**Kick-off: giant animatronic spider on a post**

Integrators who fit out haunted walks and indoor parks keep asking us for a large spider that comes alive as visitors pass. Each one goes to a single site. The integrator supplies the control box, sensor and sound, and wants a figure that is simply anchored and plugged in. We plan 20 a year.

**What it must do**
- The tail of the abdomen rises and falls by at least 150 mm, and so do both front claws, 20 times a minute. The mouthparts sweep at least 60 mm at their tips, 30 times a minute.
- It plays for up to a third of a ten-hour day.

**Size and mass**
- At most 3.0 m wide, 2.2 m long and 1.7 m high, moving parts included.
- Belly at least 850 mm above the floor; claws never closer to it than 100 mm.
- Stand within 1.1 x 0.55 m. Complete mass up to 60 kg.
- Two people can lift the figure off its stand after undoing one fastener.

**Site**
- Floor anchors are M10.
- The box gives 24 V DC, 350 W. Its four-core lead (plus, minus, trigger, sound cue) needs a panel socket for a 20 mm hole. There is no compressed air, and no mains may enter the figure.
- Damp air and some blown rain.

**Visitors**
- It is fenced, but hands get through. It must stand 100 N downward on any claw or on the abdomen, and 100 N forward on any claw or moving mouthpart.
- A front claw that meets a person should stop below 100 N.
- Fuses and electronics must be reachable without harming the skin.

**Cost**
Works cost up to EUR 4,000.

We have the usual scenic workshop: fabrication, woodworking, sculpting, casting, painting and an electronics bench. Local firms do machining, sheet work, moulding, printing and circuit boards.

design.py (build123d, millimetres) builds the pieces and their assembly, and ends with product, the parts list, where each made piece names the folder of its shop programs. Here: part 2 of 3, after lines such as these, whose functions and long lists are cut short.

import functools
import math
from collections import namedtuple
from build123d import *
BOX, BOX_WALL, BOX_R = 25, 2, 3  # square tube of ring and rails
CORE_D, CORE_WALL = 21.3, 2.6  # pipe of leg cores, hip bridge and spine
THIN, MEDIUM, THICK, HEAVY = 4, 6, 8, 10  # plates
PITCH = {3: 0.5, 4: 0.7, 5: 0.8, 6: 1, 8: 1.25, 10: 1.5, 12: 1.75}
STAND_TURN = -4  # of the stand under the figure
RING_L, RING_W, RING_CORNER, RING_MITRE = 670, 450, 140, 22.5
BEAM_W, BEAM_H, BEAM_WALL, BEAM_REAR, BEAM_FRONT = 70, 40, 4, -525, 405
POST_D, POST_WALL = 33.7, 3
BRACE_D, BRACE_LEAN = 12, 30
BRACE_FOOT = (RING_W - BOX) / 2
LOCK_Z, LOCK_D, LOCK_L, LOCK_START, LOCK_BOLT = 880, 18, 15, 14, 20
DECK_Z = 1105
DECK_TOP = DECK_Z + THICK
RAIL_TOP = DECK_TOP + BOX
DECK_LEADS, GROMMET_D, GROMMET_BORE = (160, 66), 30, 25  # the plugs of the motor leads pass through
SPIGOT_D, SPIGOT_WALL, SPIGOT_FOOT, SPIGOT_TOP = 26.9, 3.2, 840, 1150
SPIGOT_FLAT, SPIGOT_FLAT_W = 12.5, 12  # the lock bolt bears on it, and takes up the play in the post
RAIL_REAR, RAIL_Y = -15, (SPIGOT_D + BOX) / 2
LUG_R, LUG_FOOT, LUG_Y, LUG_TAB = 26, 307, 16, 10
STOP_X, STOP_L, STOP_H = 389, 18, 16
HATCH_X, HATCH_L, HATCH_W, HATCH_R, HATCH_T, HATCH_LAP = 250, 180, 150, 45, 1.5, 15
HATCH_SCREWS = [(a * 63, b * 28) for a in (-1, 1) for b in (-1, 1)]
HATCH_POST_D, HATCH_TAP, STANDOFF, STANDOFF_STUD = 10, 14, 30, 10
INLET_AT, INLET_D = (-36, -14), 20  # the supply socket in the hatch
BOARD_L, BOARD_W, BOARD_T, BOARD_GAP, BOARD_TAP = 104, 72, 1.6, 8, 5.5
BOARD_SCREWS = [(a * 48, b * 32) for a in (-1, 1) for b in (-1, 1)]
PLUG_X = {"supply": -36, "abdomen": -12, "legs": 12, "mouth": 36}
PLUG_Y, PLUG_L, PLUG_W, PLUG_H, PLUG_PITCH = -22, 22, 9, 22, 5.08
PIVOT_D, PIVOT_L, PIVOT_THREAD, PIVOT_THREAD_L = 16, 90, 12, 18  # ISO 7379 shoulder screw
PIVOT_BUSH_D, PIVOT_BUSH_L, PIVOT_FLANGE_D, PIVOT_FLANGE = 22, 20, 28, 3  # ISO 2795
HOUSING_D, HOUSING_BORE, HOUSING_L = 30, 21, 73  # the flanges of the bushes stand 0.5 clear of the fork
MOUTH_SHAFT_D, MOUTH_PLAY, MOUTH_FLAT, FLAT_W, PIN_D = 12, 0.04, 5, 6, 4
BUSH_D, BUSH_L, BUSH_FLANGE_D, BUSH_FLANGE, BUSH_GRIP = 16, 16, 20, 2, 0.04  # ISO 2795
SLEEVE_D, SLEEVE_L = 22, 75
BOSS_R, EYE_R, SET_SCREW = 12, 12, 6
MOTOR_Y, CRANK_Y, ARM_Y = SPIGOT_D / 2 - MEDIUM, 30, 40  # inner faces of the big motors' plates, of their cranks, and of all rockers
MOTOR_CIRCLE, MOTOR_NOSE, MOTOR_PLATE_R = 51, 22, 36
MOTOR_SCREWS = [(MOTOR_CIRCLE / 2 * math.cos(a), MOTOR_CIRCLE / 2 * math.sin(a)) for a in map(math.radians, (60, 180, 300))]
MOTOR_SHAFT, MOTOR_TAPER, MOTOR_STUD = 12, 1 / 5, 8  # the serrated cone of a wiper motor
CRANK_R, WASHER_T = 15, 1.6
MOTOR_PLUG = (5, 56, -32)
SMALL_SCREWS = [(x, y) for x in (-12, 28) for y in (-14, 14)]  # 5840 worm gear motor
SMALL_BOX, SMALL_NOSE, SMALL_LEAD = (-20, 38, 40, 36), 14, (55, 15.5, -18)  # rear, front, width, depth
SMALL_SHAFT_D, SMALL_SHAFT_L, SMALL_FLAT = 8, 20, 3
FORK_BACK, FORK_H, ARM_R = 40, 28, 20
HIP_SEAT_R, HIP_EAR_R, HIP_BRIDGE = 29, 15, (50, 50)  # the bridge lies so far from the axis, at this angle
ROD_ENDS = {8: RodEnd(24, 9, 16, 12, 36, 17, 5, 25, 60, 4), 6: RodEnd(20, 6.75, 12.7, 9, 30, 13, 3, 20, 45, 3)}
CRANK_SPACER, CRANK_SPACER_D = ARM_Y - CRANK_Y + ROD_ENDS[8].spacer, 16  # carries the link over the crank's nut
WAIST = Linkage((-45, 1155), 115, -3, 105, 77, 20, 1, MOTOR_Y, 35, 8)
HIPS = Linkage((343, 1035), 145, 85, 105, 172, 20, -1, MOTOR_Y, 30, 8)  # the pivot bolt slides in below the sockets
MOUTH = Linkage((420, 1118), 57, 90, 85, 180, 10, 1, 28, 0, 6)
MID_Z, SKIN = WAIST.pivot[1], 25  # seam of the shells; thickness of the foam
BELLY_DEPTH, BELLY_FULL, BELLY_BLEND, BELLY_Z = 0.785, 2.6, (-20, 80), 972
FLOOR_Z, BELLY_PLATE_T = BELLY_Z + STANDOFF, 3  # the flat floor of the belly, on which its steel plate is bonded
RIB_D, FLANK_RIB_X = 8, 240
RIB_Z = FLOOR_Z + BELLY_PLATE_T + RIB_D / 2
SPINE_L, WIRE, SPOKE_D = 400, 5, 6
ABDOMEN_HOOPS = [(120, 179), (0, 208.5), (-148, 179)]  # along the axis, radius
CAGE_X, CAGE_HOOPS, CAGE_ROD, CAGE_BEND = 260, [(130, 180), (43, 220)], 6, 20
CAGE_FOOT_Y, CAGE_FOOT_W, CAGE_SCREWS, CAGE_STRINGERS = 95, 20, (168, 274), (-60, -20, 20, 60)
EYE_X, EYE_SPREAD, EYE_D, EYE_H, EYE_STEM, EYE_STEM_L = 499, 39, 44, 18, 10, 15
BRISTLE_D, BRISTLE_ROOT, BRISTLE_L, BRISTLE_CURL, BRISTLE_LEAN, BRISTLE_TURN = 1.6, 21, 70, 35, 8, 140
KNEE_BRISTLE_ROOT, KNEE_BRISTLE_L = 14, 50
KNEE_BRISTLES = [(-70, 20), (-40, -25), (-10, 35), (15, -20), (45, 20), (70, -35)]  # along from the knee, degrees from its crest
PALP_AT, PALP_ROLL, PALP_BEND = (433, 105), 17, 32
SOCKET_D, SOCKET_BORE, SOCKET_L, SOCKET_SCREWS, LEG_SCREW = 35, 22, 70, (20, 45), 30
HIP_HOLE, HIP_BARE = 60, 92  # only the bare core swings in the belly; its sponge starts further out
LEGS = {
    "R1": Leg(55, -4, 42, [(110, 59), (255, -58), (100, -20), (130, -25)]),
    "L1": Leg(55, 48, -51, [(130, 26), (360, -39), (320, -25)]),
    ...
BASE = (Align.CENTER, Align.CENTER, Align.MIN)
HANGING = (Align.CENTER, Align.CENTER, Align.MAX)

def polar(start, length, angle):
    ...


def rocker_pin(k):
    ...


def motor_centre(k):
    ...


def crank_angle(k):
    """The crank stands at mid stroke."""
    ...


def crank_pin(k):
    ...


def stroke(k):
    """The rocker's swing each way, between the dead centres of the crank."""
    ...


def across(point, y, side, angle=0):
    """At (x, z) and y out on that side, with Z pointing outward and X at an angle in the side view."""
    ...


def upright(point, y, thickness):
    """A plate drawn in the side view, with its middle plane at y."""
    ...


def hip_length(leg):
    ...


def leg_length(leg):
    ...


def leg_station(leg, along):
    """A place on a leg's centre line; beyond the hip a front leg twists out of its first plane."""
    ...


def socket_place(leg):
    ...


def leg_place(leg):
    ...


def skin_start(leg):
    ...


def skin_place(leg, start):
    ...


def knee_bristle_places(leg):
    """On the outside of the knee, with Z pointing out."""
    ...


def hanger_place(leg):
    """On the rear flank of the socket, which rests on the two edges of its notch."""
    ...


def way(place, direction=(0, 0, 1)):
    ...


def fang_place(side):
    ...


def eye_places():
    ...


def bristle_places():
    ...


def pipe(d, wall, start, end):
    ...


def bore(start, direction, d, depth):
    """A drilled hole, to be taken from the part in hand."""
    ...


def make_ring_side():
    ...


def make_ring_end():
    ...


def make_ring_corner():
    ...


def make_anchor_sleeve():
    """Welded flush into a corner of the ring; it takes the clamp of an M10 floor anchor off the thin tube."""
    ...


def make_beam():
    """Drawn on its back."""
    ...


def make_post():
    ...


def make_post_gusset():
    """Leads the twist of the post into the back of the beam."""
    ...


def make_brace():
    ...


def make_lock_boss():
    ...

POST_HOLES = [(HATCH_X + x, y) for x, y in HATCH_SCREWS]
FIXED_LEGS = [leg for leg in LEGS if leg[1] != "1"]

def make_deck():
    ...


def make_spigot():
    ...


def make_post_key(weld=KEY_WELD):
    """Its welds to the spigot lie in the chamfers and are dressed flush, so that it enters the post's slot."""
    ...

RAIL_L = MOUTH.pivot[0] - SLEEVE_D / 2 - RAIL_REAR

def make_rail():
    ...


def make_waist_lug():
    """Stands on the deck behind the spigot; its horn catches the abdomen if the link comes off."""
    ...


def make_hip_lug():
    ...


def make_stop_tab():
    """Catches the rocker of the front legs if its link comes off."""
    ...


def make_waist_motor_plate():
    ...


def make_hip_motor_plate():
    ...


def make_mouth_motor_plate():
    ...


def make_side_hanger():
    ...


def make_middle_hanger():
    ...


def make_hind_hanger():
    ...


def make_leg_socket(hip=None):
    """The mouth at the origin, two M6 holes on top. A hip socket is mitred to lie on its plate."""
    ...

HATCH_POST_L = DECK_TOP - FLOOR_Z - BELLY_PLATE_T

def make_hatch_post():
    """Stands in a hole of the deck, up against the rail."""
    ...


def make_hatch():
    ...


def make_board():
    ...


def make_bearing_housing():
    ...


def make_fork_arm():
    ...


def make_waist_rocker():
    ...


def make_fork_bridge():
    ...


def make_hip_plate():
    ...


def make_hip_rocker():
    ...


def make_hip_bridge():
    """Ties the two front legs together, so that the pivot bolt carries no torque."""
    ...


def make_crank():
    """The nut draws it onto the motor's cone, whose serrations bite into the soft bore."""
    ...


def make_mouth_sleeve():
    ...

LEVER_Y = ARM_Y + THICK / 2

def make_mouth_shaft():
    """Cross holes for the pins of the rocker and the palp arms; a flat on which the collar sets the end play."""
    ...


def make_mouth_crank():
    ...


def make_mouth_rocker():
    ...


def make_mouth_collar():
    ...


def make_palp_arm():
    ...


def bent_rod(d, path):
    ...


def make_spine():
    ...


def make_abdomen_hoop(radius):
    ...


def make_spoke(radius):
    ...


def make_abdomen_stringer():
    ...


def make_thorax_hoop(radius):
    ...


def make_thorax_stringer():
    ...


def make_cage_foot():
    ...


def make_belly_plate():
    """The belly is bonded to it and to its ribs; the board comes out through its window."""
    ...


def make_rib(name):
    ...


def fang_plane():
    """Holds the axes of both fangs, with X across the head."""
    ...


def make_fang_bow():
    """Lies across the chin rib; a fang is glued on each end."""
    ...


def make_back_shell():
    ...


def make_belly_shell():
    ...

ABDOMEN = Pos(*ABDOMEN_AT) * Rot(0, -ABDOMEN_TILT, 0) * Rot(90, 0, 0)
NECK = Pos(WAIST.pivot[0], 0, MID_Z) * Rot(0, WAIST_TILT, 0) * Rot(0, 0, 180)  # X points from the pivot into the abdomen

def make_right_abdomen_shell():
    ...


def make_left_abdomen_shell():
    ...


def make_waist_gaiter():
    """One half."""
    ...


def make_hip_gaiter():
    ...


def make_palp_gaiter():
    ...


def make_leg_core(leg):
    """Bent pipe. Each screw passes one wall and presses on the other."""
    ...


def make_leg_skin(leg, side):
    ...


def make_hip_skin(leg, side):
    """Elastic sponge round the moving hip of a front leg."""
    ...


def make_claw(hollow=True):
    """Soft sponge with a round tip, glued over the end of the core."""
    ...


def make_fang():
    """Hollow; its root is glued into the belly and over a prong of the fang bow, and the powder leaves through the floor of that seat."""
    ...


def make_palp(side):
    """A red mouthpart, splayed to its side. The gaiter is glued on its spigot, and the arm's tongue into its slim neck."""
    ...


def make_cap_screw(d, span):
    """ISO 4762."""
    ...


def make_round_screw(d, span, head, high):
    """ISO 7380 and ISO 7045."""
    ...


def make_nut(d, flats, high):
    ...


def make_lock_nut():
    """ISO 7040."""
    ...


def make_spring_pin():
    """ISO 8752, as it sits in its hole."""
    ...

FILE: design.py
def make_pivot_bolt():
    """ISO 7379; the shoulder, f9, stands on z = 0."""
    with BuildPart() as bolt:
        add(pipe(PIVOT_D - 0.04, 0, 0, PIVOT_L))
        Cylinder(PIVOT_THREAD / 2, PIVOT_THREAD_L, align=HANGING)
        chamfer(bolt.edges().sort_by(Axis.Z)[0], 1)
        add(pipe(24, 0, PIVOT_L, PIVOT_L + 11))
        with BuildSketch(Plane.XY.offset(PIVOT_L + 11)):
            RegularPolygon(8 / 2, 6, major_radius=False)
        extrude(amount=-6, mode=Mode.SUBTRACT)
    return bolt.part


def make_standoff():
    """Hexagon, M5 male and female; the shoulder lies on z = 0."""
    with BuildPart() as standoff:
        add(make_nut(0, 8, STANDOFF))
        Cylinder(5 / 2, STANDOFF_STUD, align=HANGING)
        add(bore((0, 0, STANDOFF), (0, 0, -1), 5, HATCH_TAP), mode=Mode.SUBTRACT)
    return standoff.part


def make_grommet():
    """Lines the hole in the deck; its bead springs out below."""
    with BuildPart() as grommet:
        add(make_bush(GROMMET_BORE, GROMMET_D, THICK, GROMMET_D + 5, 1.5))
        add(pipe(GROMMET_D + 1.5, (GROMMET_D + 1.5 - GROMMET_BORE) / 2, -THICK - 1.5, -THICK))
    return grommet.part


def make_lock_bolt():
    with BuildPart() as bolt:
        add(make_nut(0, 16, 6.4))
        Cylinder(10 / 2, LOCK_BOLT, align=HANGING)
    return bolt.part


def make_bush(bore_d, d, span, flange_d, flange):
    """The flange stands on z = 0, the body hangs below."""
    with BuildPart() as bush:
        Cylinder(d / 2, span, align=HANGING)
        Cylinder(flange_d / 2, flange, align=BASE)
        Hole(bore_d / 2)
    return bush.part


def make_motor():
    """Wiper-type worm gear motor: the three bosses end at z = 0, the output points to +z."""
    worm = Plane.YZ.shift_origin((0, 29, -32))
    with BuildPart() as motor:
        with Locations((0, 0, -14)):
            Cylinder(38, 32, align=HANGING)
            Cylinder(33, 38, align=HANGING)
            Cylinder(MOTOR_NOSE / 2, 33, align=BASE)
        with Locations(*MOTOR_SCREWS):
            Cylinder(7, 14, align=HANGING)
        for start, end, d in ((-32, 40, 26), (40, 130, 60), (130, 137, 24)):
            with BuildSketch(worm.offset(start)):
                Circle(d / 2)
            extrude(amount=end - start)
        with Locations(MOTOR_PLUG):
            Box(24, 20, 16, align=(Align.CENTER, Align.MAX, Align.CENTER))
        with Locations(*MOTOR_SCREWS):
            Cylinder(6 / 2, 13, align=HANGING, mode=Mode.SUBTRACT)
        with Locations((0, 0, -40)):
            Cylinder(MOTOR_SHAFT / 2 + 0.03, 60, align=BASE, mode=Mode.SUBTRACT)
    return motor.part


CRANK_SEAT, CONE_L = CRANK_Y - MOTOR_Y, THICK - 1
STUD_END = CRANK_SEAT + THICK + 12


def make_motor_output():
    with BuildPart() as output:
        add(pipe(MOTOR_SHAFT, 0, -40, CRANK_SEAT))
        with Locations((0, 0, CRANK_SEAT)):
            Cone(MOTOR_SHAFT / 2, (MOTOR_SHAFT - MOTOR_TAPER * CONE_L) / 2, CONE_L, align=BASE)
        Cylinder(MOTOR_STUD / 2, STUD_END, align=BASE)
    return output.part


def make_small_motor():
    rear, front, width, depth = SMALL_BOX
    with BuildPart() as motor:
        with BuildSketch():
            with Locations(((rear + front) / 2, 0)):
                RectangleRounded(front - rear, width, 4)
        extrude(amount=-depth)
        Cylinder(SMALL_NOSE / 2, 3, align=BASE)
        add(bore((front, 0, -depth / 2), (1, 0, 0), 31, 57))
        with Locations(*SMALL_SCREWS):
            Cylinder(4 / 2, 9, align=HANGING, mode=Mode.SUBTRACT)
        add(bore((0, 0, -25), (0, 0, 1), SMALL_SHAFT_D + 0.04, 30), mode=Mode.SUBTRACT)
    return motor.part


def make_small_output():
    with BuildPart() as output:
        add(pipe(SMALL_SHAFT_D - 0.02, 0, -25, SMALL_SHAFT_L))
        with Locations((-SMALL_FLAT, 0, THIN)):
            Box(SMALL_SHAFT_D, SMALL_SHAFT_D, SMALL_SHAFT_L, align=(Align.MAX, Align.CENTER, Align.MIN), mode=Mode.SUBTRACT)
    return output.part


def make_rod_end(d):
    """The housing, about its ball, with the tapped shank along +x."""
    e = ROD_ENDS[d]
    with BuildPart() as housing:
        Cylinder(e.head / 2, e.width)
        add(bore((e.head / 2 - 2, 0, 0), (1, 0, 0), 1.55 * d, e.reach - e.head / 2 + 2))
        Sphere(e.ball / 2 + 0.02, mode=Mode.SUBTRACT)
        add(bore((e.reach, 0, 0), (-1, 0, 0), d, e.depth), mode=Mode.SUBTRACT)
    return housing.part


def make_rod_end_ball(d):
    e = ROD_ENDS[d]
    with BuildPart() as ball:
        Sphere(e.ball / 2)
        Box(e.ball, e.ball, e.ball_width, mode=Mode.INTERSECT)
        Hole(d / 2 + 0.02)
    return ball.part


def make_inlet():
    """Circular panel socket for a 20 mm hole."""
    with BuildPart() as inlet:
        Cylinder(INLET_D / 2, 16, align=HANGING)
        Cylinder(14, 3, align=BASE)
        Cylinder(11, 15, align=BASE)
        with Locations((0, 0, 5)):
            Cylinder(8.5, 10, align=BASE, mode=Mode.SUBTRACT)
            with PolarLocations(4.5, 4, 45):
                Cylinder(1.25, 8, align=BASE)
            with Locations((8.5, 0)):
                Box(2, 2, 10, align=BASE)  # key
    return inlet.part


def make_plug():
    with BuildPart() as plug:
        Box(PLUG_L, PLUG_W, PLUG_H, align=BASE)
        with Locations((0, 0, PLUG_H)), GridLocations(PLUG_PITCH, 0, 4, 1):
            Box(3, 3, 5, align=HANGING, mode=Mode.SUBTRACT)
    return plug.part


def make_eye():
    with BuildPart() as eye:
        with BuildSketch(Plane.XZ):
            Ellipse(EYE_D / 2, EYE_H)
            Rectangle(EYE_D, EYE_D, align=Align.MIN, mode=Mode.INTERSECT)
        revolve(axis=Axis.Z)
        Cylinder(EYE_STEM / 2 - 0.05, EYE_STEM_L, align=HANGING)
    return eye.part


def make_bristle(depth, span):
    with BuildLine(Plane.XZ) as path:
        root = Line((0, -depth), (0, 0))
        JernArc(root @ 1, root % 1, span / math.radians(BRISTLE_CURL), BRISTLE_CURL)
    return bent_rod(BRISTLE_D - 0.1, path.wire())


# ================================================================ places
STAND = Rot(0, 0, STAND_TURN)
BEAM_Y = (POST_D + BEAM_W) / 2
HATCH = Pos(HATCH_X, 0, BELLY_Z - HATCH_T)
INLET = HATCH * Pos(*INLET_AT) * Rot(180, 0, 0)
LOCK = STAND * Pos(0, 0, LOCK_Z) * Rot(90, 0, 0)
SHELLS = Pos(0, 0, MID_Z)
BOARD = Pos(HATCH_X, 0, DECK_Z - BOARD_GAP) * Rot(180, 0, 0)
BIG = (WAIST, HIPS)
LEG_SCREW_TIP = math.sqrt((CORE_D / 2 - CORE_WALL) ** 2 - 2.4**2)


def ring_place(x, y, angle):
    """A ring member by the middle of its outer face and the way that this looks."""
    return STAND * Pos(x, y, BOX / 2) * Rot(0, 0, angle - 90) * Pos(0, -BOX / 2, 0)


def motor_place(k):
    return across(motor_centre(k), k.motor_y, k.side, k.motor_angle)


def crank_place(k, y):
    return across(motor_centre(k), y, k.side, crank_angle(k))


def rib_place(turn, x=0):
    return Pos(x, 0, RIB_Z) * Rot(0, 0, turn) * Rot(90, 0, 0)


def palp_place(side):
    return Pos(PALP_AT[0], side * PALP_AT[1], MOUTH.pivot[1]) * Rot(90 + side * PALP_ROLL, 0, 0)


def pin_places(k, out):
    return [across(pin, ARM_Y + THICK + out, k.side) for pin in (crank_pin(k), rocker_pin(k))]


def link_places(k):
    """The two ball centres, each with X toward the other."""
    e, (a, b) = ROD_ENDS[k.thread], (crank_pin(k), rocker_pin(k))
    angle = math.degrees(math.atan2(b[1] - a[1], b[0] - a[0]))
    return [across(pin, ARM_Y + THICK + e.spacer + e.ball_width / 2, k.side, angle + turn) for pin, turn in ((a, 0), (b, 180))]


def along_x(place, distance):
    """Z turned to point along the place's X."""
    return place * Pos(distance, 0, 0) * Rot(0, 90, 0)


def mouth_lever(y, angle):
    return across(MOUTH.pivot, y - THICK / 2, 1, angle)


def set_screw_places():
    """Of the collar and of the mouth crank."""
    return [along_x(across(MOUTH.pivot, -LEVER_Y, 1, 270), MOUTH_FLAT), along_x(crank_place(MOUTH, LEVER_Y) * Rot(0, 0, 180), SMALL_FLAT)]


def spring_pin_places():
    """Of the rocker and of the two palp arms."""
    return [along_x(across(MOUTH.pivot, y, 1, angle), 0) for y, angle in ((LEVER_Y, 0), (-PALP_AT[1], 90), (PALP_AT[1], 90))]


def hoop_place(along):
    return along_x(ABDOMEN, along)


if __name__ == "__main__":
    ring_side, ring_end, ring_corner, brace, rail = make_ring_side(), make_ring_end(), make_ring_corner(), make_brace(), make_rail()
    side_hanger, middle_hanger, hind_hanger = make_side_hanger(), make_middle_hanger(), make_hind_hanger()
    socket, hatch_post, standoff, anchor_sleeve, flank_rib = make_leg_socket(), make_hatch_post(), make_standoff(), make_anchor_sleeve(), make_rib("flank")
    housing, pivot_bolt, pivot_nut, crank, palp_arm = make_bearing_housing(), make_pivot_bolt(), make_nut(PIVOT_THREAD, 18, 6), make_crank(), make_palp_arm()
    pivot_bush = make_bush(PIVOT_D + 0.02, PIVOT_BUSH_D + BUSH_GRIP, PIVOT_BUSH_L - PIVOT_FLANGE, PIVOT_FLANGE_D, PIVOT_FLANGE)
    motor, output, claw, fang, eye, plug = make_motor(), make_motor_output(), make_claw(), make_fang(), make_eye(), make_plug()
    bristle, knee_bristle = make_bristle(BRISTLE_ROOT, BRISTLE_L), make_bristle(KNEE_BRISTLE_ROOT, KNEE_BRISTLE_L)
    waist_gaiter, hip_gaiter, palp_gaiter = make_waist_gaiter(), make_hip_gaiter(), make_palp_gaiter()
    end_hoop, end_spoke, abdomen_rod = make_abdomen_hoop(ABDOMEN_HOOPS[0][1]), make_spoke(ABDOMEN_HOOPS[0][1]), make_abdomen_stringer()
    (outer_x, outer_r), (inner_x, inner_r) = CAGE_HOOPS
    outer_hoop, inner_hoop, thorax_rod, cage_foot = make_thorax_hoop(outer_r), make_thorax_hoop(inner_r), make_thorax_stringer(), make_cage_foot()
    bush = make_bush(MOUTH_SHAFT_D + 0.02, BUSH_D + BUSH_GRIP, BUSH_L - BUSH_FLANGE, BUSH_FLANGE_D, BUSH_FLANGE)
    gusset, post_key, hip_lug, spring_pin = make_post_gusset(), make_post_key(), make_hip_lug(), make_spring_pin()
    crank_washer, crank_spacer, crank_screw = pipe(16, 3.8, 0, WASHER_T), pipe(CRANK_SPACER_D, 3.8, 0, CRANK_SPACER), make_cap_screw(8, 35)
    rod_end, ball = {d: make_rod_end(d) for d in ROD_ENDS}, {d: make_rod_end_ball(d) for d in ROD_ENDS}
    spacer = {d: pipe(d + 4, 1.8, 0, e.spacer) for d, e in ROD_ENDS.items()}
    pin_screw = {d: make_cap_screw(d, e.screw) for d, e in ROD_ENDS.items()}
    link_rod = {d: pipe(d, 0, -e.rod, 0) for d, e in ROD_ENDS.items()}
    link_nut = {8: make_nut(8, 13, ROD_ENDS[8].nut), 6: make_nut(6, 10, ROD_ENDS[6].nut)}
    m6x10, m6x16, leg_screw = (make_cap_screw(6, span) for span in (10, 16, LEG_SCREW))
    hatch_screw, m4x10, board_screw = make_round_screw(5, 12, 9.5, 2.75), make_round_screw(4, 10, 7.6, 2.2), make_round_screw(3, 14, 5.6, 2.4)
    crank_nut, set_screw, board_spacer = make_lock_nut(), pipe(4, 0, -SET_SCREW, 0), pipe(6, 1.4, 0, BOARD_GAP)
    big, small = ROD_ENDS[8], ROD_ENDS[6]
    corners = [ring_place(a * (RING_L - RING_CORNER) / 2, b * (RING_W - RING_CORNER) / 2, b * (90 - a * 45)) for a in (-1, 1) for b in (-1, 1)]
    spoke_off, beside_hoop = Pos((CORE_D + SPOKE_D) / 2, 0, 0) * Rot(90, 0, 0), (WIRE + SPOKE_D) / 2

    assembly = Compound(children=[
        *[ring_place(0, side * RING_W / 2, side * 90) * ring_side for side in (-1, 1)],  # Ring side
        *[ring_place(end * RING_L / 2, 0, 90 - end * 90) * ring_end for end in (-1, 1)],  # Ring end
        *[p * ring_corner for p in corners],  # Ring corner
        *[p * anchor_sleeve for p in corners],  # Anchor sleeve
        STAND * Pos(0, BEAM_Y, BOX + BEAM_H) * Rot(180, 0, 0) * make_beam(),  # Beam-1
        STAND * make_post(),  # Post-1
        *[STAND * Pos(0, 0, BOX + BEAM_H - MEDIUM / 2) * Rot(0, turn, 0) * Pos(0, 0, -MEDIUM / 2) * gusset for turn in (0, 180)],  # Post gusset
        *[STAND * Rot(0, 0, -side * 90) * Pos(-BRACE_FOOT, 0, BOX) * Rot(0, BRACE_LEAN, 0) * brace for side in (-1, 1)],  # Brace
        LOCK * Pos(0, 0, LOCK_START) * make_lock_boss(),  # Lock boss-1
        LOCK * Pos(0, 0, SPIGOT_FLAT + LOCK_BOLT) * make_lock_bolt(),  # Lock bolt-1

        Pos(0, 0, DECK_Z) * make_deck(),  # Deck-1
        STAND * Pos(0, 0, SPIGOT_FOOT) * make_spigot(),  # Spigot-1
        *[STAND * Rot(0, 0, turn) * upright((SPIGOT_D / 2, DECK_Z), 0, MEDIUM) * post_key for turn in (0, 180)],  # Post key
        *[Pos(RAIL_REAR + RAIL_L / 2, side * RAIL_Y, DECK_TOP + BOX / 2) * rail for side in (-1, 1)],  # Rail
        upright(WAIST.pivot, 0, THICK) * make_waist_lug(),  # Waist lug-1
        *[upright(HIPS.pivot, side * LUG_Y, MEDIUM) * hip_lug for side in (-1, 1)],  # Hip lug
        *[across(k.pivot, 0, 1) * housing for k in BIG],  # Bearing housing
        across(MOUTH.pivot, 0, 1) * make_mouth_sleeve(),  # Mouth sleeve-1
        Plane((STOP_X + MEDIUM, -RAIL_Y - BOX / 2, DECK_TOP + BOX / 2), (0, -1, 0), (-1, 0, 0)).location * make_stop_tab(),  # Stop tab-1
        upright(motor_centre(WAIST), MOTOR_Y + MEDIUM / 2, MEDIUM) * make_waist_motor_plate(),  # Waist motor plate-1
        upright(motor_centre(HIPS), -MOTOR_Y - MEDIUM / 2, MEDIUM) * make_hip_motor_plate(),  # Hip motor plate-1
        upright(motor_centre(MOUTH), MOUTH.motor_y + THIN / 2, THIN) * make_mouth_motor_plate(),  # Mouth motor plate-1
        *[hanger_place(leg) * side_hanger for leg in FIXED_LEGS[:2]],  # Side hanger
        *[hanger_place(leg) * middle_hanger for leg in FIXED_LEGS[2:4]],  # Middle hanger
        *[hanger_place(leg) * hind_hanger for leg in FIXED_LEGS[4:]],  # Hind hanger
        *[socket_place(leg) * socket for leg in FIXED_LEGS],  # Leg socket
        *[Pos(x, y, DECK_TOP - HATCH_POST_L) * hatch_post for x, y in POST_HOLES],  # Hatch post
        Pos(*DECK_LEADS, DECK_TOP) * make_grommet(),  # Lead grommet-1
        Pos(HATCH_X, 0, FLOOR_Z) * make_belly_plate(),  # Belly plate-1
        rib_place(0) * make_rib("chin"),  # Chin rib-1
        rib_place(180) * make_rib("tail"),  # Tail rib-1
        *[rib_place(side * 90, FLANK_RIB_X) * flank_rib for side in (-1, 1)],  # Flank rib
        fang_plane().location * make_fang_bow(),  # Fang bow-1
        *[Pos(x, y, FLOOR_Z) * Rot(180, 0, 0) * standoff for x, y in POST_HOLES],  # Hatch standoff
        HATCH * make_hatch(),  # Hatch-1
        INLET * make_inlet(),  # Supply socket-1
        INLET * Pos(0, 0, -HATCH_T - 4) * make_nut(INLET_D, 24, 4),  # Supply socket nut-1
        *[HATCH * Pos(x, y) * Rot(180, 0, 0) * hatch_screw for x, y in HATCH_SCREWS],  # Hatch screw
        BOARD * make_board(),  # Motion board-1
        *[BOARD * Pos(x, PLUG_Y, BOARD_T) * plug for x in PLUG_X.values()],  # Board plug
        *[BOARD * Pos(x, y, -BOARD_GAP) * board_spacer for x, y in BOARD_SCREWS],  # Board spacer
        *[BOARD * Pos(x, y, BOARD_T) * board_screw for x, y in BOARD_SCREWS],  # Board screw

        *[across(k.pivot, HOUSING_L / 2, side) * pivot_bush for k in BIG for side in (-1, 1)],  # Pivot bush
        *[across(k.pivot, -ARM_Y, 1) * pivot_bolt for k in BIG],  # Pivot bolt
        *[across(k.pivot, ARM_Y + THICK, -1) * pivot_nut for k in BIG],  # Pivot nut
        *[motor_place(k) * motor for k in BIG],  # Gear motor
        *[crank_place(k, MOTOR_Y) * output for k in BIG],  # Gear motor output
        *[motor_place(k) * Pos(x, y, MEDIUM) * m6x16 for k in BIG for x, y in MOTOR_SCREWS],  # Motor screw
        *[crank_place(k, CRANK_Y) * crank for k in BIG],  # Crank
        *[crank_place(k, CRANK_Y + THICK) * crank_washer for k in BIG],  # Crank washer
        *[crank_place(k, CRANK_Y + THICK + WASHER_T) * crank_nut for k in BIG],  # Crank nut
        *[across(crank_pin(k), CRANK_Y + THICK, k.side) * crank_spacer for k in BIG],  # Crank spacer
        *[pin_places(k, big.spacer + big.ball_width)[0] * crank_screw for k in BIG],  # Crank screw
        *[pin_places(k, 0)[1] * spacer[8] for k in BIG],  # Link spacer
        *[pin_places(k, big.spacer + big.ball_width)[1] * pin_screw[8] for k in BIG],  # Link screw
        *[p * rod_end[8] for k in BIG for p in link_places(k)],  # Rod end
        *[p * ball[8] for k in BIG for p in link_places(k)],  # Rod end ball
        *[along_x(p, big.reach) * link_nut[8] for k in BIG for p in link_places(k)],  # Link nut
        *[along_x(link_places(k)[0], (k.link + big.rod) / 2) * link_rod[8] for k in BIG],  # Link rod

        upright(WAIST.pivot, -ARM_Y - THICK / 2, THICK) * make_fork_arm(),  # Fork arm-1
        upright(WAIST.pivot, ARM_Y + THICK / 2, THICK) * make_waist_rocker(),  # Waist rocker-1
        Pos(WAIST.pivot[0] - FORK_BACK, 0, MID_Z) * Rot(0, -90, 0) * make_fork_bridge(),  # Fork bridge-1
        Pos(WAIST.pivot[0] - FORK_BACK - THICK, 0, MID_Z) * Rot(0, -90, 0) * make_spine(),  # Spine-1
        *[hoop_place(along) * end_hoop for along, _ in ABDOMEN_HOOPS[::2]],  # Abdomen end hoop
        hoop_place(ABDOMEN_HOOPS[1][0]) * make_abdomen_hoop(ABDOMEN_HOOPS[1][1]),  # Abdomen middle hoop-1
        *[hoop_place(along - math.copysign(beside_hoop, along)) * spoke_off * end_spoke for along, _ in ABDOMEN_HOOPS[::2]],  # End spoke
        hoop_place(ABDOMEN_HOOPS[1][0] - beside_hoop) * Rot(0, 0, 180) * spoke_off * make_spoke(ABDOMEN_HOOPS[1][1]),  # Middle spoke-1
        *[ABDOMEN * Rot(45 + 90 * k, 0, 0) * abdomen_rod for k in range(4)],  # Abdomen stringer
        ABDOMEN * make_right_abdomen_shell(),  # Right abdomen shell-1
        ABDOMEN * make_left_abdomen_shell(),  # Left abdomen shell-1

        upright(HIPS.pivot, -ARM_Y - THICK / 2, THICK) * make_hip_rocker(),  # Hip rocker-1
        upright(HIPS.pivot, ARM_Y + THICK / 2, THICK) * make_hip_plate(),  # Hip plate-1
        across(polar(HIPS.pivot, *HIP_BRIDGE), 0, 1) * make_hip_bridge(),  # Hip bridge-1
        socket_place("R1") * make_leg_socket("R1"),  # Right hip socket-1
        socket_place("L1") * make_leg_socket("L1"),  # Left hip socket-1

        *[across(MOUTH.pivot, SLEEVE_L / 2, side) * bush for side in (-1, 1)],  # Mouth bush
        across(MOUTH.pivot, 0, 1, 270) * make_mouth_shaft(),  # Mouth shaft-1
        mouth_lever(LEVER_Y, MOUTH.rocker_angle) * make_mouth_rocker(),  # Mouth rocker-1
        mouth_lever(-LEVER_Y, MOUTH.rocker_angle) * make_mouth_collar(),  # Mouth collar-1
        *[mouth_lever(side * PALP_AT[1], 0) * palp_arm for side in (-1, 1)],  # Palp arm
        *[p * Pos(0, 0, SET_SCREW) * set_screw for p in set_screw_places()],  # Set screw
        *[p * spring_pin for p in spring_pin_places()],  # Spring pin
        palp_place(-1) * make_palp(-1),  # Right palp-1
        palp_place(1) * make_palp(1),  # Left palp-1
        motor_place(MOUTH) * make_small_motor(),  # Mouth motor-1
        crank_place(MOUTH, MOUTH.motor_y) * make_small_output(),  # Mouth motor output-1
        *[motor_place(MOUTH) * Pos(x, y, THIN) * m4x10 for x, y in SMALL_SCREWS],  # Mouth motor screw
        crank_place(MOUTH, ARM_Y) * make_mouth_crank(),  # Mouth crank-1
        *[p * spacer[6] for p in pin_places(MOUTH, 0)],  # Mouth link spacer
        *[p * pin_screw[6] for p in pin_places(MOUTH, small.spacer + small.ball_width)],  # Mouth link screw
        *[p * rod_end[6] for p in link_places(MOUTH)],  # Mouth rod end
        *[p * ball[6] for p in link_places(MOUTH)],  # Mouth rod end ball
        *[along_x(p, small.reach) * link_nut[6] for p in link_places(MOUTH)],  # Mouth link nut
        along_x(link_places(MOUTH)[0], (MOUTH.link + small.rod) / 2) * link_rod[6],  # Mouth link rod-1

        *[Pos(CAGE_X, side * CAGE_FOOT_Y, DECK_TOP) * cage_foot for side in (-1, 1)],  # Cage foot
        *[Pos(x, side * CAGE_FOOT_Y, DECK_TOP + THIN) * m6x10 for x in CAGE_SCREWS for side in (-1, 1)],  # Cage screw
        *[SHELLS * Plane.YZ.offset(CAGE_X + end * outer_x).location * outer_hoop for end in (-1, 1)],  # Thorax end hoop
        *[SHELLS * Plane.YZ.offset(CAGE_X + end * inner_x).location * inner_hoop for end in (-1, 1)],  # Thorax middle hoop
        *[Pos(CAGE_X, 0, MID_Z) * Rot(90 + angle, 0, 0) * thorax_rod for angle in CAGE_STRINGERS],  # Thorax stringer
        SHELLS * make_back_shell(),  # Back shell-1
        SHELLS * make_belly_shell(),  # Belly shell-1
        *[NECK * Rot(side * 90, 0, 0) * waist_gaiter for side in (-1, 1)],  # Waist gaiter
        *[socket_place(leg) * hip_gaiter for leg in ("R1", "L1")],  # Hip gaiter
        *[palp_place(side) * palp_gaiter for side in (-1, 1)],  # Palp gaiter
        *[SHELLS * p * Pos(0, 0, -1.5) * eye for p in eye_places()],  # Eye
        *[SHELLS * p * bristle for p in bristle_places()],  # Bristle
        *[fang_place(side) * fang for side in (-1, 1)],  # Fang

        *[socket_place(leg) * Pos(-back, 0, LEG_SCREW - LEG_SCREW_TIP) * leg_screw for leg in LEGS for back in SOCKET_SCREWS],  # Leg screw
        *[along_x(leg_place(leg) * leg_station(leg, leg_length(leg)), 0) * claw for leg in LEGS],  # Claw
        *[leg_place(leg) * p * knee_bristle for leg in LEGS for p in knee_bristle_places(leg)],  # Knee bristle
        skin_place("R1", HIP_BARE) * make_hip_skin("R1", 1),  # Hip skin R1 right-1
        skin_place("R1", HIP_BARE) * make_hip_skin("R1", -1),  # Hip skin R1 left-1
        skin_place("L1", HIP_BARE) * make_hip_skin("L1", 1),  # Hip skin L1 right-1
        skin_place("L1", HIP_BARE) * make_hip_skin("L1", -1),  # Hip skin L1 left-1
        leg_place("R1") * make_leg_core("R1"),  # Leg core R1-1
        skin_place("R1", hip_length("R1")) * make_leg_skin("R1", 1),  # Leg skin R1 right-1
        skin_place("R1", hip_length("R1")) * make_leg_skin("R1", -1),  # Leg skin R1 left-1
        leg_place("L1") * make_leg_core("L1"),  # Leg core L1-1
        skin_place("L1", hip_length("L1")) * make_leg_skin("L1", 1),  # Leg skin L1 right-1
        skin_place("L1", hip_length("L1")) * make_leg_skin("L1", -1),  # Leg skin L1 left-1
        leg_place("R2") * make_leg_core("R2"),  # Leg core R2-1
        leg_place("R2") * make_leg_skin("R2", 1),  # Leg skin R2 right-1
        leg_place("R2") * make_leg_skin("R2", -1),  # Leg skin R2 left-1
        leg_place("L2") * make_leg_core("L2"),  # Leg core L2-1
        leg_place("L2") * make_leg_skin("L2", 1),  # Leg skin L2 right-1
        leg_place("L2") * make_leg_skin("L2", -1),  # Leg skin L2 left-1
        leg_place("R3") * make_leg_core("R3"),  # Leg core R3-1
        leg_place("R3") * make_leg_skin("R3", 1),  # Leg skin R3 right-1
        leg_place("R3") * make_leg_skin("R3", -1),  # Leg skin R3 left-1
        leg_place("L3") * make_leg_core("L3"),  # Leg core L3-1
        leg_place("L3") * make_leg_skin("L3", 1),  # Leg skin L3 right-1
        leg_place("L3") * make_leg_skin("L3", -1),  # Leg skin L3 left-1
        leg_place("R4") * make_leg_core("R4"),  # Leg core R4-1
        leg_place("R4") * make_leg_skin("R4", 1),  # Leg skin R4 right-1
        leg_place("R4") * make_leg_skin("R4", -1),  # Leg skin R4 left-1
        leg_place("L4") * make_leg_core("L4"),  # Leg core L4-1
        leg_place("L4") * make_leg_skin("L4", 1),  # Leg skin L4 right-1
        leg_place("L4") * make_leg_skin("L4", -1),  # Leg skin L4 left-1
    ])

    # ============================================================ the product
    STEEL, RED_OXIDE, BLACK = "structural steel S355", "#70292b paint", "#1d1d20 paint"
    HALVES = ("right", "left")

    def made(names, material, finish):
        return {name: {"folder": name.lower().replace(" ", "_"), "material": material, "finish": finish} for name in names}

    def thread(male, d, start, end, pitch=None):
        return {"male": male, "d": d, "pitch": pitch or PITCH[d], "from": list(start), "to": list(end)}

    def copies(name, *numbers):
        return [f"{name}-{n}" for n in numbers or (1,)]

    def all_of(name, count):
        return copies(name, *range(1, count + 1))

    def pair(name, n, size=2):
        """The copies of a piece that belong to the n-th joint or leg."""
        return copies(name, *range(size * (n - 1) + 1, size * n + 1))

    def put(names, direction=None, travel=0, **words):
        step = {"put": [names] if isinstance(names, str) else names, **words}
        return step if direction is None else {**step, "from": [round(v, 5) for v in direction], "travel": travel}

    def group(name, *steps):
        return {"group": name, "steps": list(steps)}

    def joined(how, hub, names):
        return [[name, hub, how] for name in names]

    def point(xz, y):
        return [xz[0], y, xz[1]]

    UP, DOWN, AHEAD, BEHIND, LEFT, RIGHT = (0, 0, 1), (0, 0, -1), (1, 0, 0), (-1, 0, 0), (0, 1, 0), (0, -1, 0)
    NUMBER = {leg: n for n, leg in enumerate(LEGS, 1)}
    BRISTLES = all_of("Bristle", len(bristle_places()))
    RIB_NAMES = ["Chin rib-1", "Tail rib-1", *all_of("Flank rib", 2)]

    def skins(leg):
        return [f"{kind} skin {leg} {half}-1" for kind in (("Hip", "Leg") if LEGS[leg].twist else ("Leg",)) for half in HALVES]

    def whole_leg(leg):
        return [f"Leg core {leg}-1", f"Claw-{NUMBER[leg]}", *skins(leg)]

    def knee_bristles(leg):
        return pair("Knee bristle", NUMBER[leg], len(KNEE_BRISTLES))

    GEAR_MOTOR = "wiper-type worm gear motor 24 V 2.5 A, 62:1, 25 rpm, 8 N m, serrated taper shaft, with parking contact and thermal switch"
    MOUTH_MOTOR = "worm gear motor 5840, 24 V 1 A, 100:1, 40 rpm, 2.5 N m, with parking contact"
    SUPPLY_SOCKET = "waterproof circular panel socket, 4 poles, 25 A, keyed"

    pieces = {
        **made(["Ring side", "Ring end", "Ring corner", "Anchor sleeve", "Beam", "Post", "Post gusset", "Brace", "Lock boss",
                "Deck", "Spigot", "Post key", "Rail", "Waist lug", "Hip lug", "Bearing housing", "Mouth sleeve", "Stop tab",
                "Waist motor plate", "Hip motor plate", "Mouth motor plate", "Side hanger", "Middle hanger", "Hind hanger", "Leg socket", "Hatch post",
                "Belly plate", "Chin rib", "Tail rib", "Flank rib", "Fang bow",
                "Fork arm", "Waist rocker", "Fork bridge", "Spine", "Abdomen end hoop", "Abdomen middle hoop", "End spoke", "Middle spoke",
                "Abdomen stringer", "Hip rocker", "Hip plate", "Hip bridge", "Right hip socket", "Left hip socket",
                "Cage foot", "Thorax end hoop", "Thorax middle hoop", "Thorax stringer", *[f"Leg core {leg}" for leg in LEGS]], STEEL, RED_OXIDE),
        **made(["Crank", "Mouth crank", "Mouth rocker", "Mouth collar", "Palp arm"], STEEL, "zinc steel"),
        **made(["Mouth shaft"], "stainless steel 420", "stainless steel"),
        **made(["Hatch"], "steel DC01", BLACK),
        # Once all is glued, the figure is covered with stretch cloth and three coats of tinted silicone, over every seam and onto the gaiters.
        **made(["Back shell", "Belly shell", "Right abdomen shell", "Left abdomen shell", *[name[:-2] for leg in LEGS for name in skins(leg)]], "foam", BLACK),
        **made(["Claw"], "foam", "#c9ad45 paint"),
        **made(["Waist gaiter", "Hip gaiter"], "rubber CR", "#1d1d20 plastic"),

        **made(["Palp gaiter"], "rubber CR", "#b8353a plastic"),
        **made(["Right palp", "Left palp"], "PA12", "#b8353a paint"),
        **made(["Fang"], "PA12", "#b9bcc4 paint"),
        **made(["Motion board"], "FR4", "green plastic"),
        "Gear motor": {"bought": GEAR_MOTOR, "finish": "dark grey paint", "material": "steel", "grams": 1300,
                       "threads": [thread(False, 6, (x, y, 0), (x, y, -13)) for x, y in MOTOR_SCREWS]},
        "Gear motor output": {"bought": GEAR_MOTOR, "material": "steel",
                              "threads": [thread(True, MOTOR_STUD, (0, 0, STUD_END), (0, 0, CRANK_SEAT + CONE_L))]},
        "Mouth motor": {"bought": MOUTH_MOTOR, "finish": "zinc steel", "material": "steel", "grams": 350,
                        "threads": [thread(False, 4, (x, y, 0), (x, y, -9)) for x, y in SMALL_SCREWS]},
        "Mouth motor output": {"bought": MOUTH_MOTOR, "material": "steel"},
        "Pivot bush": {"bought": "flanged sintered bronze bush 16 x 22 x 20", "material": "bronze", "finish": "bronze"},
        "Pivot bolt": {"bought": "shoulder screw ISO 7379, 16 x 90, M12", "material": "steel", "finish": "blackened steel",
                       "threads": [thread(True, PIVOT_THREAD, (0, 0, 0), (0, 0, -PIVOT_THREAD_L))]},
        "Mouth bush": {"bought": "flanged sintered bronze bush 12 x 16 x 16", "material": "bronze", "finish": "bronze"},
        **{name: {"bought": f"rod end SI{d}T/K, female M{d}", "material": "steel", "finish": "zinc steel",
                  "threads": [thread(False, d, (ROD_ENDS[d].reach, 0, 0), (ROD_ENDS[d].reach - ROD_ENDS[d].depth, 0, 0))]}
           for name, d in (("Rod end", 8), ("Mouth rod end", 6))},
        **{name: {"bought": f"rod end SI{d}T/K, female M{d}", "material": "steel"} for name, d in (("Rod end ball", 8), ("Mouth rod end ball", 6))},
        "Crank spacer": {"bought": "steel spacer 8.4 x 16 x 15", "material": "steel", "finish": "zinc steel"},
        "Link spacer": {"bought": "steel spacer 8.4 x 12 x 5", "material": "steel", "finish": "zinc steel"},
        "Hatch standoff": {"bought": "hexagon standoff M5 x 30, male and female", "material": "steel", "finish": "zinc steel",
                           "threads": [thread(True, 5, (0, 0, 0), (0, 0, -STANDOFF_STUD)), thread(False, 5, (0, 0, STANDOFF), (0, 0, STANDOFF - HATCH_TAP))]},
        "Mouth link spacer": {"bought": "steel spacer 6.4 x 10 x 3", "material": "steel", "finish": "zinc steel"},
        "Board spacer": {"bought": "nylon spacer 3.2 x 6 x 8", "material": "PA6", "finish": "white plastic"},
        "Lead grommet": {"bought": "EPDM grommet for a 30 mm hole and an 8 mm wall", "material": "rubber EPDM", "finish": "black rubber"},
        "Spring pin": {"bought": "slotted spring pin ISO 8752, 4 x 24", "material": "spring steel", "finish": "blackened steel"},
        "Board plug": {"bought": "keyed terminal plug with header, 4 poles, 5.08 mm, 16 A", "material": "PA6", "finish": "green plastic", "grams": 9},
        "Supply socket": {"bought": SUPPLY_SOCKET, "material": "zinc", "finish": "chrome", "grams": 35,
                          "threads": [thread(True, INLET_D, (0, 0, 0), (0, 0, -16), 1)]},
        "Supply socket nut": {"bought": "panel nut M20 x 1", "material": "brass", "finish": "chrome",
                              "threads": [thread(False, INLET_D, (0, 0, 0), (0, 0, 4), 1)]},
        "Eye": {"bought": "glass eye 44 mm on a stem", "material": "glass", "finish": "#c0393c paint"},
        **{name: {"bought": f"nylon bristle 1.5 x {span}", "material": "PA6", "finish": "#3a3032 plastic", "flexible": True}
           for name, span in (("Bristle", BRISTLE_ROOT + BRISTLE_L), ("Knee bristle", KNEE_BRISTLE_ROOT + KNEE_BRISTLE_L))},
        **{name: {"bought": size} for name, size in {
            "Lock bolt": "ISO4017 M10x20", "Hatch screw": "ISO7380 M5x12", "Board screw": "ISO7045 M3x14", "Pivot nut": "ISO4035 M12",
            "Motor screw": "ISO4762 M6x16", "Crank washer": "ISO7089 M8", "Crank nut": "ISO7040 M8",
            "Crank screw": "ISO4762 M8x35", "Link screw": "ISO4762 M8x25", "Link nut": "ISO4035 M8",
            "Link rod": "ROD M8x60", "Set screw": "ISO4026 M4x6", "Mouth motor screw": "ISO7380 M4x10", "Mouth link screw": "ISO4762 M6x20",
            "Mouth link nut": "ISO4035 M6", "Mouth link rod": "ROD M6x45", "Cage screw": "ISO4762 M6x10", "Leg screw": "ISO4762 M6x30"}.items()},
    }

    def on_rocker(n):
        return [f"Pivot bolt-{n}", f"Pivot nut-{n}", f"Link spacer-{n}", f"Link screw-{n}", f"Rod end ball-{2 * n}"]

    def on_crank(n):
        return [f"{name}-{n}" for name in ("Gear motor output", "Crank", "Crank washer", "Crank nut", "Crank spacer", "Crank screw")] + [f"Rod end ball-{2 * n - 1}"]

    def on_mouth_pin(n):
        return [f"Mouth link spacer-{n}", f"Mouth link screw-{n}", f"Mouth rod end ball-{n}"]

    ABDOMEN_HOOP_NAMES = ["Abdomen end hoop-1", "Abdomen middle hoop-1", "Abdomen end hoop-2"]
    SPOKES = ["End spoke-1", "Middle spoke-1", "End spoke-2"]
    THORAX_HOOP_NAMES = ["Thorax end hoop-1", "Thorax middle hoop-1", "Thorax middle hoop-2", "Thorax end hoop-2"]
    ABDOMEN_SHELLS = ["Right abdomen shell-1", "Left abdomen shell-1"]
    HANGER_NAMES = [*all_of("Side hanger", 2), *all_of("Middle hanger", 2), *all_of("Hind hanger", 2)]

    bodies = {
        "frame": ["Post-1"],
        "abdomen": [*on_rocker(1), "Fork arm-1", "Waist rocker-1", "Fork bridge-1", "Spine-1",
                    *ABDOMEN_HOOP_NAMES, *SPOKES, *all_of("Abdomen stringer", 4), *ABDOMEN_SHELLS, *all_of("Waist gaiter", 2)],
        "front legs": [*on_rocker(2), "Hip rocker-1", "Hip plate-1", "Hip bridge-1", "Right hip socket-1", "Left hip socket-1",
                       *whole_leg("R1"), *whole_leg("L1"), *knee_bristles("R1"), *knee_bristles("L1"), *all_of("Leg screw", 4)],
        "mouthparts": ["Mouth shaft-1", "Mouth rocker-1", "Mouth collar-1", *all_of("Palp arm", 2), "Set screw-1", *all_of("Spring pin", 3),
                       "Right palp-1", "Left palp-1", *on_mouth_pin(2)],
        **{f"{name} crank": on_crank(n) for n, name in ((1, "abdomen"), (2, "leg"))},
        **{f"{name} link": [f"Link rod-{n}", *pair("Rod end", n), *pair("Link nut", n)] for n, name in ((1, "abdomen"), (2, "leg"))},
        "mouth crank": ["Mouth motor output-1", "Mouth crank-1", "Set screw-2", *on_mouth_pin(1)],
        "mouth link": ["Mouth link rod-1", *all_of("Mouth rod end", 2), *all_of("Mouth link nut", 2)],
    }

    # All welds are MIG; those round the spigot are laid on top of the deck, whose underside sits on the post.
    # Sponge and gaiters are bonded with contact cement, the hard parts with epoxy.
    # Steel screws that have no lock nut go in with medium thread locker, and come out again with a key.
    # Back and belly are bonded to their frames and to each other, so that no drive is reached without a tool.
    # Fuses and board lie behind the screwed hatch; to change a motor the skin is slit along the seam, and closed again with silicone.
    joins = [
        *[[f"Ring corner-{2 * a + b + 1}", member, "weld"] for a in (0, 1) for b in (0, 1) for member in (f"Ring end-{a + 1}", f"Ring side-{b + 1}")],
        *joined("weld", "Beam-1", [*all_of("Ring end", 2), "Post-1"]),
        *[[f"Anchor sleeve-{n}", f"Ring corner-{n}", "weld"] for n in range(1, 5)],
        *joined("weld", "Post-1", [*all_of("Brace", 2), "Lock boss-1"]),
        *[join for member in ("Post-1", "Beam-1") for join in joined("weld", member, all_of("Post gusset", 2))],
        *[[f"Brace-{n}", f"Ring side-{n}", "weld"] for n in (1, 2)],
        *joined("weld", "Deck-1", ["Spigot-1", *all_of("Rail", 2), *all_of("Post key", 2), "Waist lug-1", *all_of("Hip lug", 2), *HANGER_NAMES, *all_of("Hatch post", 4),
                                   "Waist motor plate-1", "Hip motor plate-1"]),
        *joined("weld", "Belly plate-1", RIB_NAMES), ["Fang bow-1", "Chin rib-1", "weld"],
        *joined("weld", "Spigot-1", [*all_of("Post key", 2), "Waist lug-1", *all_of("Rail", 2)]),
        *joined("weld", "Rail-1", ["Hip motor plate-1", "Stop tab-1", "Mouth sleeve-1"]),
        *joined("weld", "Rail-2", ["Waist motor plate-1", "Mouth motor plate-1", "Mouth sleeve-1"]),
        ["Bearing housing-1", "Waist lug-1", "weld"], *joined("weld", "Bearing housing-2", all_of("Hip lug", 2)),
        *[[f"Leg socket-{n}", name, "weld"] for n, name in enumerate(HANGER_NAMES, 1)],
        ["Right hip socket-1", "Hip rocker-1", "weld"], ["Left hip socket-1", "Hip plate-1", "weld"],
        *joined("weld", "Hip bridge-1", ["Hip rocker-1", "Hip plate-1"]),
        *joined("weld", "Fork bridge-1", ["Fork arm-1", "Waist rocker-1", "Spine-1"]),
        *joined("weld", "Spine-1", SPOKES),
        *[[spoke, hoop, "weld"] for spoke, hoop in zip(SPOKES, ABDOMEN_HOOP_NAMES)],
        *[join for hoop in ABDOMEN_HOOP_NAMES for join in joined("weld", hoop, all_of("Abdomen stringer", 4))],
        *[join for hoop in THORAX_HOOP_NAMES for join in joined("weld", hoop, [*all_of("Thorax stringer", 4), *all_of("Cage foot", 2)])],
        *[join for n in (1, 2) for join in joined("press", f"Bearing housing-{n}", pair("Pivot bush", n))],
        *[[f"Crank-{n}", f"Gear motor output-{n}", "press"] for n in (1, 2)],
        *joined("press", "Mouth sleeve-1", all_of("Mouth bush", 2)),
        *[join for n, lever in enumerate(["Mouth rocker-1", *all_of("Palp arm", 2)], 1) for join in joined("press", f"Spring pin-{n}", [lever, "Mouth shaft-1"])],
        ["Lead grommet-1", "Deck-1", "snap"],
        *joined("solder", "Motion board-1", all_of("Board plug", 4)),
        *[join for shell in ABDOMEN_SHELLS for join in joined("glue", shell, ABDOMEN_HOOP_NAMES)], [*ABDOMEN_SHELLS, "glue"],
        *joined("glue", "Back shell-1", ["Belly shell-1", *THORAX_HOOP_NAMES, *all_of("Eye", 2), *BRISTLES]),
        *joined("glue", "Belly shell-1", ["Belly plate-1", *RIB_NAMES, *THORAX_HOOP_NAMES[1:3], *all_of("Fang", 2), *all_of("Hip gaiter", 2), *all_of("Palp gaiter", 2)]),
        *joined("glue", "Belly shell-1", [name for leg in FIXED_LEGS for name in skins(leg)]),
        *joined("glue", "Fang bow-1", all_of("Fang", 2)),
        *[join for shell in ("Back shell-1", "Belly shell-1") for join in joined("glue", shell, all_of("Waist gaiter", 2))], [*all_of("Waist gaiter", 2), "glue"],
        *[[shell, f"Waist gaiter-{n}", "glue"] for n, shell in enumerate(ABDOMEN_SHELLS, 1)],
        *[join for leg in ("R1", "L1") for join in joined("glue", f"Hip gaiter-{NUMBER[leg]}", skins(leg)[:2])],
        *[join for n, palp in enumerate(("Right palp-1", "Left palp-1"), 1) for join in joined("glue", palp, [f"Palp arm-{n}", f"Palp gaiter-{n}"])],
        *[join for leg in LEGS for join in joined("glue", f"Leg core {leg}-1", whole_leg(leg)[1:])],
        *[[*skins(leg)[k:k + 2], "glue"] for leg in LEGS for k in range(0, len(skins(leg)), 2)],
        *[[name, f"Leg skin {leg} {HALVES[side < 0]}-1", "glue"] for leg in LEGS for name, (_, side) in zip(knee_bristles(leg), KNEE_BRISTLES)],
    ]

    # The rod ends are ball joints, which work here as hinges
    AXES = [("abdomen lift", "abdomen", "abdomen", WAIST, LEFT), ("front leg lift", "front legs", "leg", HIPS, RIGHT), ("mouthparts", "mouthparts", "mouth", MOUTH, RIGHT)]
    joints, loops = [], []
    for name, body, drive, k, axis in AXES:
        link_y = link_places(k)[0].position.Y
        joints += [
            {"name": name, "type": "hinge", "on": "frame", "moves": body, "at": point(k.pivot, 0), "axis": axis, "range": stroke(k)},
            {"name": f"{drive} crank", "type": "hinge", "on": "frame", "moves": f"{drive} crank", "at": point(motor_centre(k), k.side * k.motor_y), "axis": LEFT},
            {"name": f"{drive} link", "type": "hinge", "on": f"{drive} crank", "moves": f"{drive} link", "at": point(crank_pin(k), link_y), "axis": LEFT},
        ]
        loops.append({"between": [f"{drive} link", body], "at": point(rocker_pin(k), link_y), "axis": LEFT})

    def link_steps(name, prefix, n, k):
        """Builds a link aside, with its rod ends screwed on and locked."""
        axis = way(link_places(k)[0], (1, 0, 0))
        steps = [put(f"{prefix}link rod-{n}".capitalize())]
        for number, direction in zip((2 * n - 1, 2 * n), (-axis, axis)):
            steps += [put(f"{prefix}link nut-{number}".capitalize(), direction, 25),
                      put([f"{prefix}rod end-{number}".capitalize(), f"{prefix}rod end ball-{number}".capitalize()], direction, 25)]
        return group(name, *steps)

    def drive_steps(n, k):
        out = (0, k.side, 0)
        return [put([f"Gear motor-{n}", f"Gear motor output-{n}"], (0, -k.side, 0), 160), put(pair("Motor screw", n, 3), out, 30),
                put(f"Crank-{n}", out, 40), put(f"Crank washer-{n}", out, 20), put(f"Crank nut-{n}", out, 30), put([f"Crank spacer-{n}", f"Link spacer-{n}"], out, 30),
                link_steps(f"link {n}", "", n, k), put(f"@link {n}", out, 40), put([f"Crank screw-{n}", f"Link screw-{n}"], out, 45)]

    def bush_steps(name, n):
        return [put(copy, side, 30) for copy, side in zip(pair(name, n), (RIGHT, LEFT))]

    def leg_steps(leg):
        end, flanks = leg_place(leg) * leg_station(leg, leg_length(leg)), [leg_place(leg), skin_place(leg, skin_start(leg))]
        halves = [put(name, way(flanks[name.startswith("Leg")]) * (1 if "right" in name else -1), 60) for name in skins(leg)]
        hairs = [put(name, way(leg_place(leg) * p), KNEE_BRISTLE_ROOT + 5) for name, p in zip(knee_bristles(leg), knee_bristle_places(leg))]
        cuff = [put(f"Hip gaiter-{NUMBER[leg]}", way(socket_place(leg), (-1, 0, 0)), 190)] * (leg not in FIXED_LEGS)
        return [group(f"leg {leg}", put(f"Leg core {leg}-1"), *halves, *cuff, *hairs, put(f"Claw-{NUMBER[leg]}", way(end, (1, 0, 0)), 70)),
                put(f"@leg {leg}", way(socket_place(leg), (1, 0, 0)), 220), put(pair("Leg screw", NUMBER[leg]), way(socket_place(leg)), 40)]

    # Stand, chassis, abdomen frame, hip yoke, belly frame and cage are each welded and painted before a bought part goes on;
    # tabs, slots and notches locate the plates and sockets of the chassis, and the forks are welded on a spacer.
    # No lead passes between figure and stand: with the lock bolt out, the figure lifts off. The lock bolt takes 20 N m, the crank nuts 13.
    order = [
        put(all_of("Ring side", 2)), put(all_of("Ring corner", 4), UP, 40), put(all_of("Ring end", 2), UP, 40),
        put(all_of("Anchor sleeve", 4), UP, 40), put("Beam-1", UP, 50), put("Post-1", UP, 80),
        put("Brace-1", way(STAND, RIGHT), 60), put("Brace-2", way(STAND, LEFT), 60), put("Lock boss-1", way(LOCK), 30),
        put(all_of("Post gusset", 2), UP, 20),
        group(
            "chassis",
            put("Deck-1"), put("Spigot-1", DOWN, 60), put("Post key-1", way(STAND, AHEAD), 20), put("Post key-2", way(STAND, BEHIND), 20),
            put(all_of("Rail", 2), UP, 50), put("Waist lug-1", BEHIND, 40), put(all_of("Hip lug", 2), DOWN, 30),
            put(all_of("Bearing housing", 2), LEFT, 80), put("Mouth sleeve-1", AHEAD, 30), put("Stop tab-1", RIGHT, 30),
            put(["Waist motor plate-1", "Hip motor plate-1", "Mouth motor plate-1"], UP, 30), put(HANGER_NAMES, DOWN, 80),
            *[put(f"Leg socket-{n}", way(socket_place(leg), (1, 0, 0)), 100) for n, leg in enumerate(FIXED_LEGS, 1)],
            put(all_of("Hatch post", 4), DOWN, 80),
            put("Lead grommet-1", UP, 30), *bush_steps("Pivot bush", 1), *bush_steps("Pivot bush", 2), *bush_steps("Mouth bush", 1),
            group(
                "abdomen frame",
                put("Fork bridge-1"), put("Fork arm-1", RIGHT, 20), put("Waist rocker-1", LEFT, 20),
                put("Spine-1", BEHIND, 30), put(SPOKES[::2], LEFT, 30), put(SPOKES[1], RIGHT, 30),
                put(ABDOMEN_HOOP_NAMES[1], way(ABDOMEN, AHEAD), 450), put(ABDOMEN_HOOP_NAMES[0], way(ABDOMEN, AHEAD), 350),
                put(ABDOMEN_HOOP_NAMES[2], way(ABDOMEN, BEHIND), 100),
                *[put(f"Abdomen stringer-{k + 1}", path=[list(way(ABDOMEN * Rot(45 + 90 * k, 0, 0), (0, -70, 0))), list(way(ABDOMEN, (-400, 0, 0)))]) for k in range(4)]),
            put("@abdomen frame", BEHIND, 200), put("Pivot bolt-1", LEFT, 140), put("Pivot nut-1", RIGHT, 25),
            group(
                "hip yoke",
                put("Hip bridge-1"), put("Hip rocker-1", RIGHT, 20), put("Hip plate-1", LEFT, 20),
                put("Right hip socket-1", RIGHT, 40), put("Left hip socket-1", LEFT, 40)),
            put("@hip yoke", path=[[14, 0, -10], [0, 0, -220]]), put("Pivot bolt-2", LEFT, 140), put("Pivot nut-2", RIGHT, 25),
            *drive_steps(1, WAIST), *drive_steps(2, HIPS),
            put("Mouth shaft-1", LEFT, 240), put("Mouth collar-1", RIGHT, 90), put("Mouth rocker-1", LEFT, 90),
            put("Palp arm-1", RIGHT, 40), put("Palp arm-2", LEFT, 40),
            *[put(f"Spring pin-{n}", way(p), 30) for n, p in enumerate(spring_pin_places(), 1)], put("Set screw-1", way(set_screw_places()[0]), 20),
            put(["Mouth motor-1", "Mouth motor output-1"], path=[[0, -28, 0], [160, 0, 0]]), put(all_of("Mouth motor screw", 4), LEFT, 30),
            put("Mouth crank-1", LEFT, 30), put("Set screw-2", way(set_screw_places()[1]), 20), put(all_of("Mouth link spacer", 2), LEFT, 20),
            link_steps("mouth link", "Mouth ", 1, MOUTH), put("@mouth link", LEFT, 30), put(all_of("Mouth link screw", 2), LEFT, 35),
            group("board", put("Motion board-1"), put(all_of("Board plug", 4), DOWN, 20)),
            put(all_of("Board spacer", 4), DOWN, 140), put("@board", DOWN, 140), put(all_of("Board screw", 4), DOWN, 140),
            group("belly frame", put("Belly plate-1"), put(RIB_NAMES, UP, 30), put("Fang bow-1", UP, 40)),
            group("belly", put("Belly shell-1"), put("@belly frame", path=[[0, 0, 30], [-30, 0, 0], [0, 0, 200]]),
                  *[put(f"Fang-{n}", way(fang_place(side)), 90) for n, side in ((1, -1), (2, 1))]),
            put("@belly", DOWN, 440), put(all_of("Hatch standoff", 4), DOWN, 45),
            group("hatch", put("Hatch-1"), put("Supply socket-1", DOWN, 30), put("Supply socket nut-1", UP, 25)),
            put("@hatch", DOWN, 30), put(all_of("Hatch screw", 4), DOWN, 25)),
        put("@chassis", UP, 300), put("Lock bolt-1", way(LOCK), 35),
        *[step for leg in LEGS for step in leg_steps(leg)],
        group("cage", put(all_of("Cage foot", 2)), put(THORAX_HOOP_NAMES, UP, 30),
              *[put(f"Thorax stringer-{n}", path=[list(way(Rot(angle, 0, 0), (0, 0, -80))), [400, 0, 0]]) for n, angle in enumerate(CAGE_STRINGERS, 1)]),
        put("@cage", UP, 280), put(all_of("Cage screw", 4), UP, 25),
        *[step for n, name in enumerate(("Right palp", "Left palp"), 1)
          for step in (group(name, put(f"{name}-1"), put(f"Palp gaiter-{n}", along=f"{name}-1")), put(f"@{name}", AHEAD, 90))],
        group("back", put("Back shell-1"),
              *[put(f"Eye-{n}", way(p), 30) for n, p in enumerate(eye_places(), 1)],
              *[put(name, way(p), BRISTLE_ROOT + 5) for name, p in zip(BRISTLES, bristle_places())]),
        put("@back", UP, 260), put("Waist gaiter-1", RIGHT, 130), put("Waist gaiter-2", LEFT, 130),
        put(ABDOMEN_SHELLS[0], RIGHT, 260), put(ABDOMEN_SHELLS[1], LEFT, 260),
    ]

    def through(*spots):
        return [["frame", [round(v, 2) for v in at], [round(v, 4) for v in direction]] for at, direction in spots]

    def board_plug(name):
        return (BOARD * Pos(PLUG_X[name], PLUG_Y, BOARD_T + PLUG_H)).position

    def to_board(name, offset, level):
        """Down through the grommet in the deck, forward at a level of its own, and up into the board's plug."""
        hole, plug = Vector(*DECK_LEADS, level) + Vector(*offset), board_plug(name)
        under = Vector(plug.X, plug.Y, level)
        ahead, rise = (under - hole).normalized(), Vector(0, 0, BEND)
        return [((hole.X, hole.Y, RAIL_TOP), DOWN), (hole + rise, DOWN), (hole + ahead * BEND, ahead), (under - ahead * BEND, ahead), (under + rise, UP), (plug, UP)]

    def spot(place, at, direction):
        return (place * Pos(*at)).position, way(place, direction)

    BEND, LOOP_Z = 21, 1018  # of the leads; the supply lead lies in a loop, so that the hatch drops far enough to unplug it
    inlet_back, supply_plug = (INLET * Pos(0, 0, -16)).position, board_plug("supply")
    leads = {
        "supply": (6.5, [(inlet_back, UP), ((inlet_back.X, inlet_back.Y, LOOP_Z - BEND), UP), ((inlet_back.X + BEND, inlet_back.Y - 3, LOOP_Z), AHEAD),
                         ((HATCH_X + BEND, supply_plug.Y - 2 * BEND, LOOP_Z), AHEAD), ((HATCH_X + 2 * BEND, supply_plug.Y - BEND, LOOP_Z), LEFT),
                         ((HATCH_X + BEND, supply_plug.Y, LOOP_Z), BEHIND), ((supply_plug.X + BEND, supply_plug.Y, LOOP_Z), BEHIND),
                         ((supply_plug.X, supply_plug.Y, LOOP_Z + BEND), UP), (supply_plug, UP)]),
        "abdomen": (6.5, [spot(motor_place(WAIST), MOTOR_PLUG, LEFT), ((DECK_LEADS[0] - 8, 10, 1172), LEFT), *to_board("abdomen", (-4, -6), 1050)]),
        "legs": (6.5, [spot(motor_place(HIPS), MOTOR_PLUG, LEFT), ((DECK_LEADS[0] + 35, 45, 1262), BEHIND), ((DECK_LEADS[0] - 3, DECK_LEADS[1], 1215), DOWN),
                       *to_board("legs", (-3, 6), 1041)]),
        "mouth": (4.5, [spot(motor_place(MOUTH), SMALL_LEAD, LEFT), ((MOUTH.pivot[0] - 65, 0, RAIL_TOP - 6), BEHIND), ((HATCH_X - 35, 0, RAIL_TOP - 6), BEHIND),
                        ((DECK_LEADS[0] + 12, 32, RAIL_TOP + 22), LEFT), *to_board("mouth", (6, 0), 1033)]),
    }
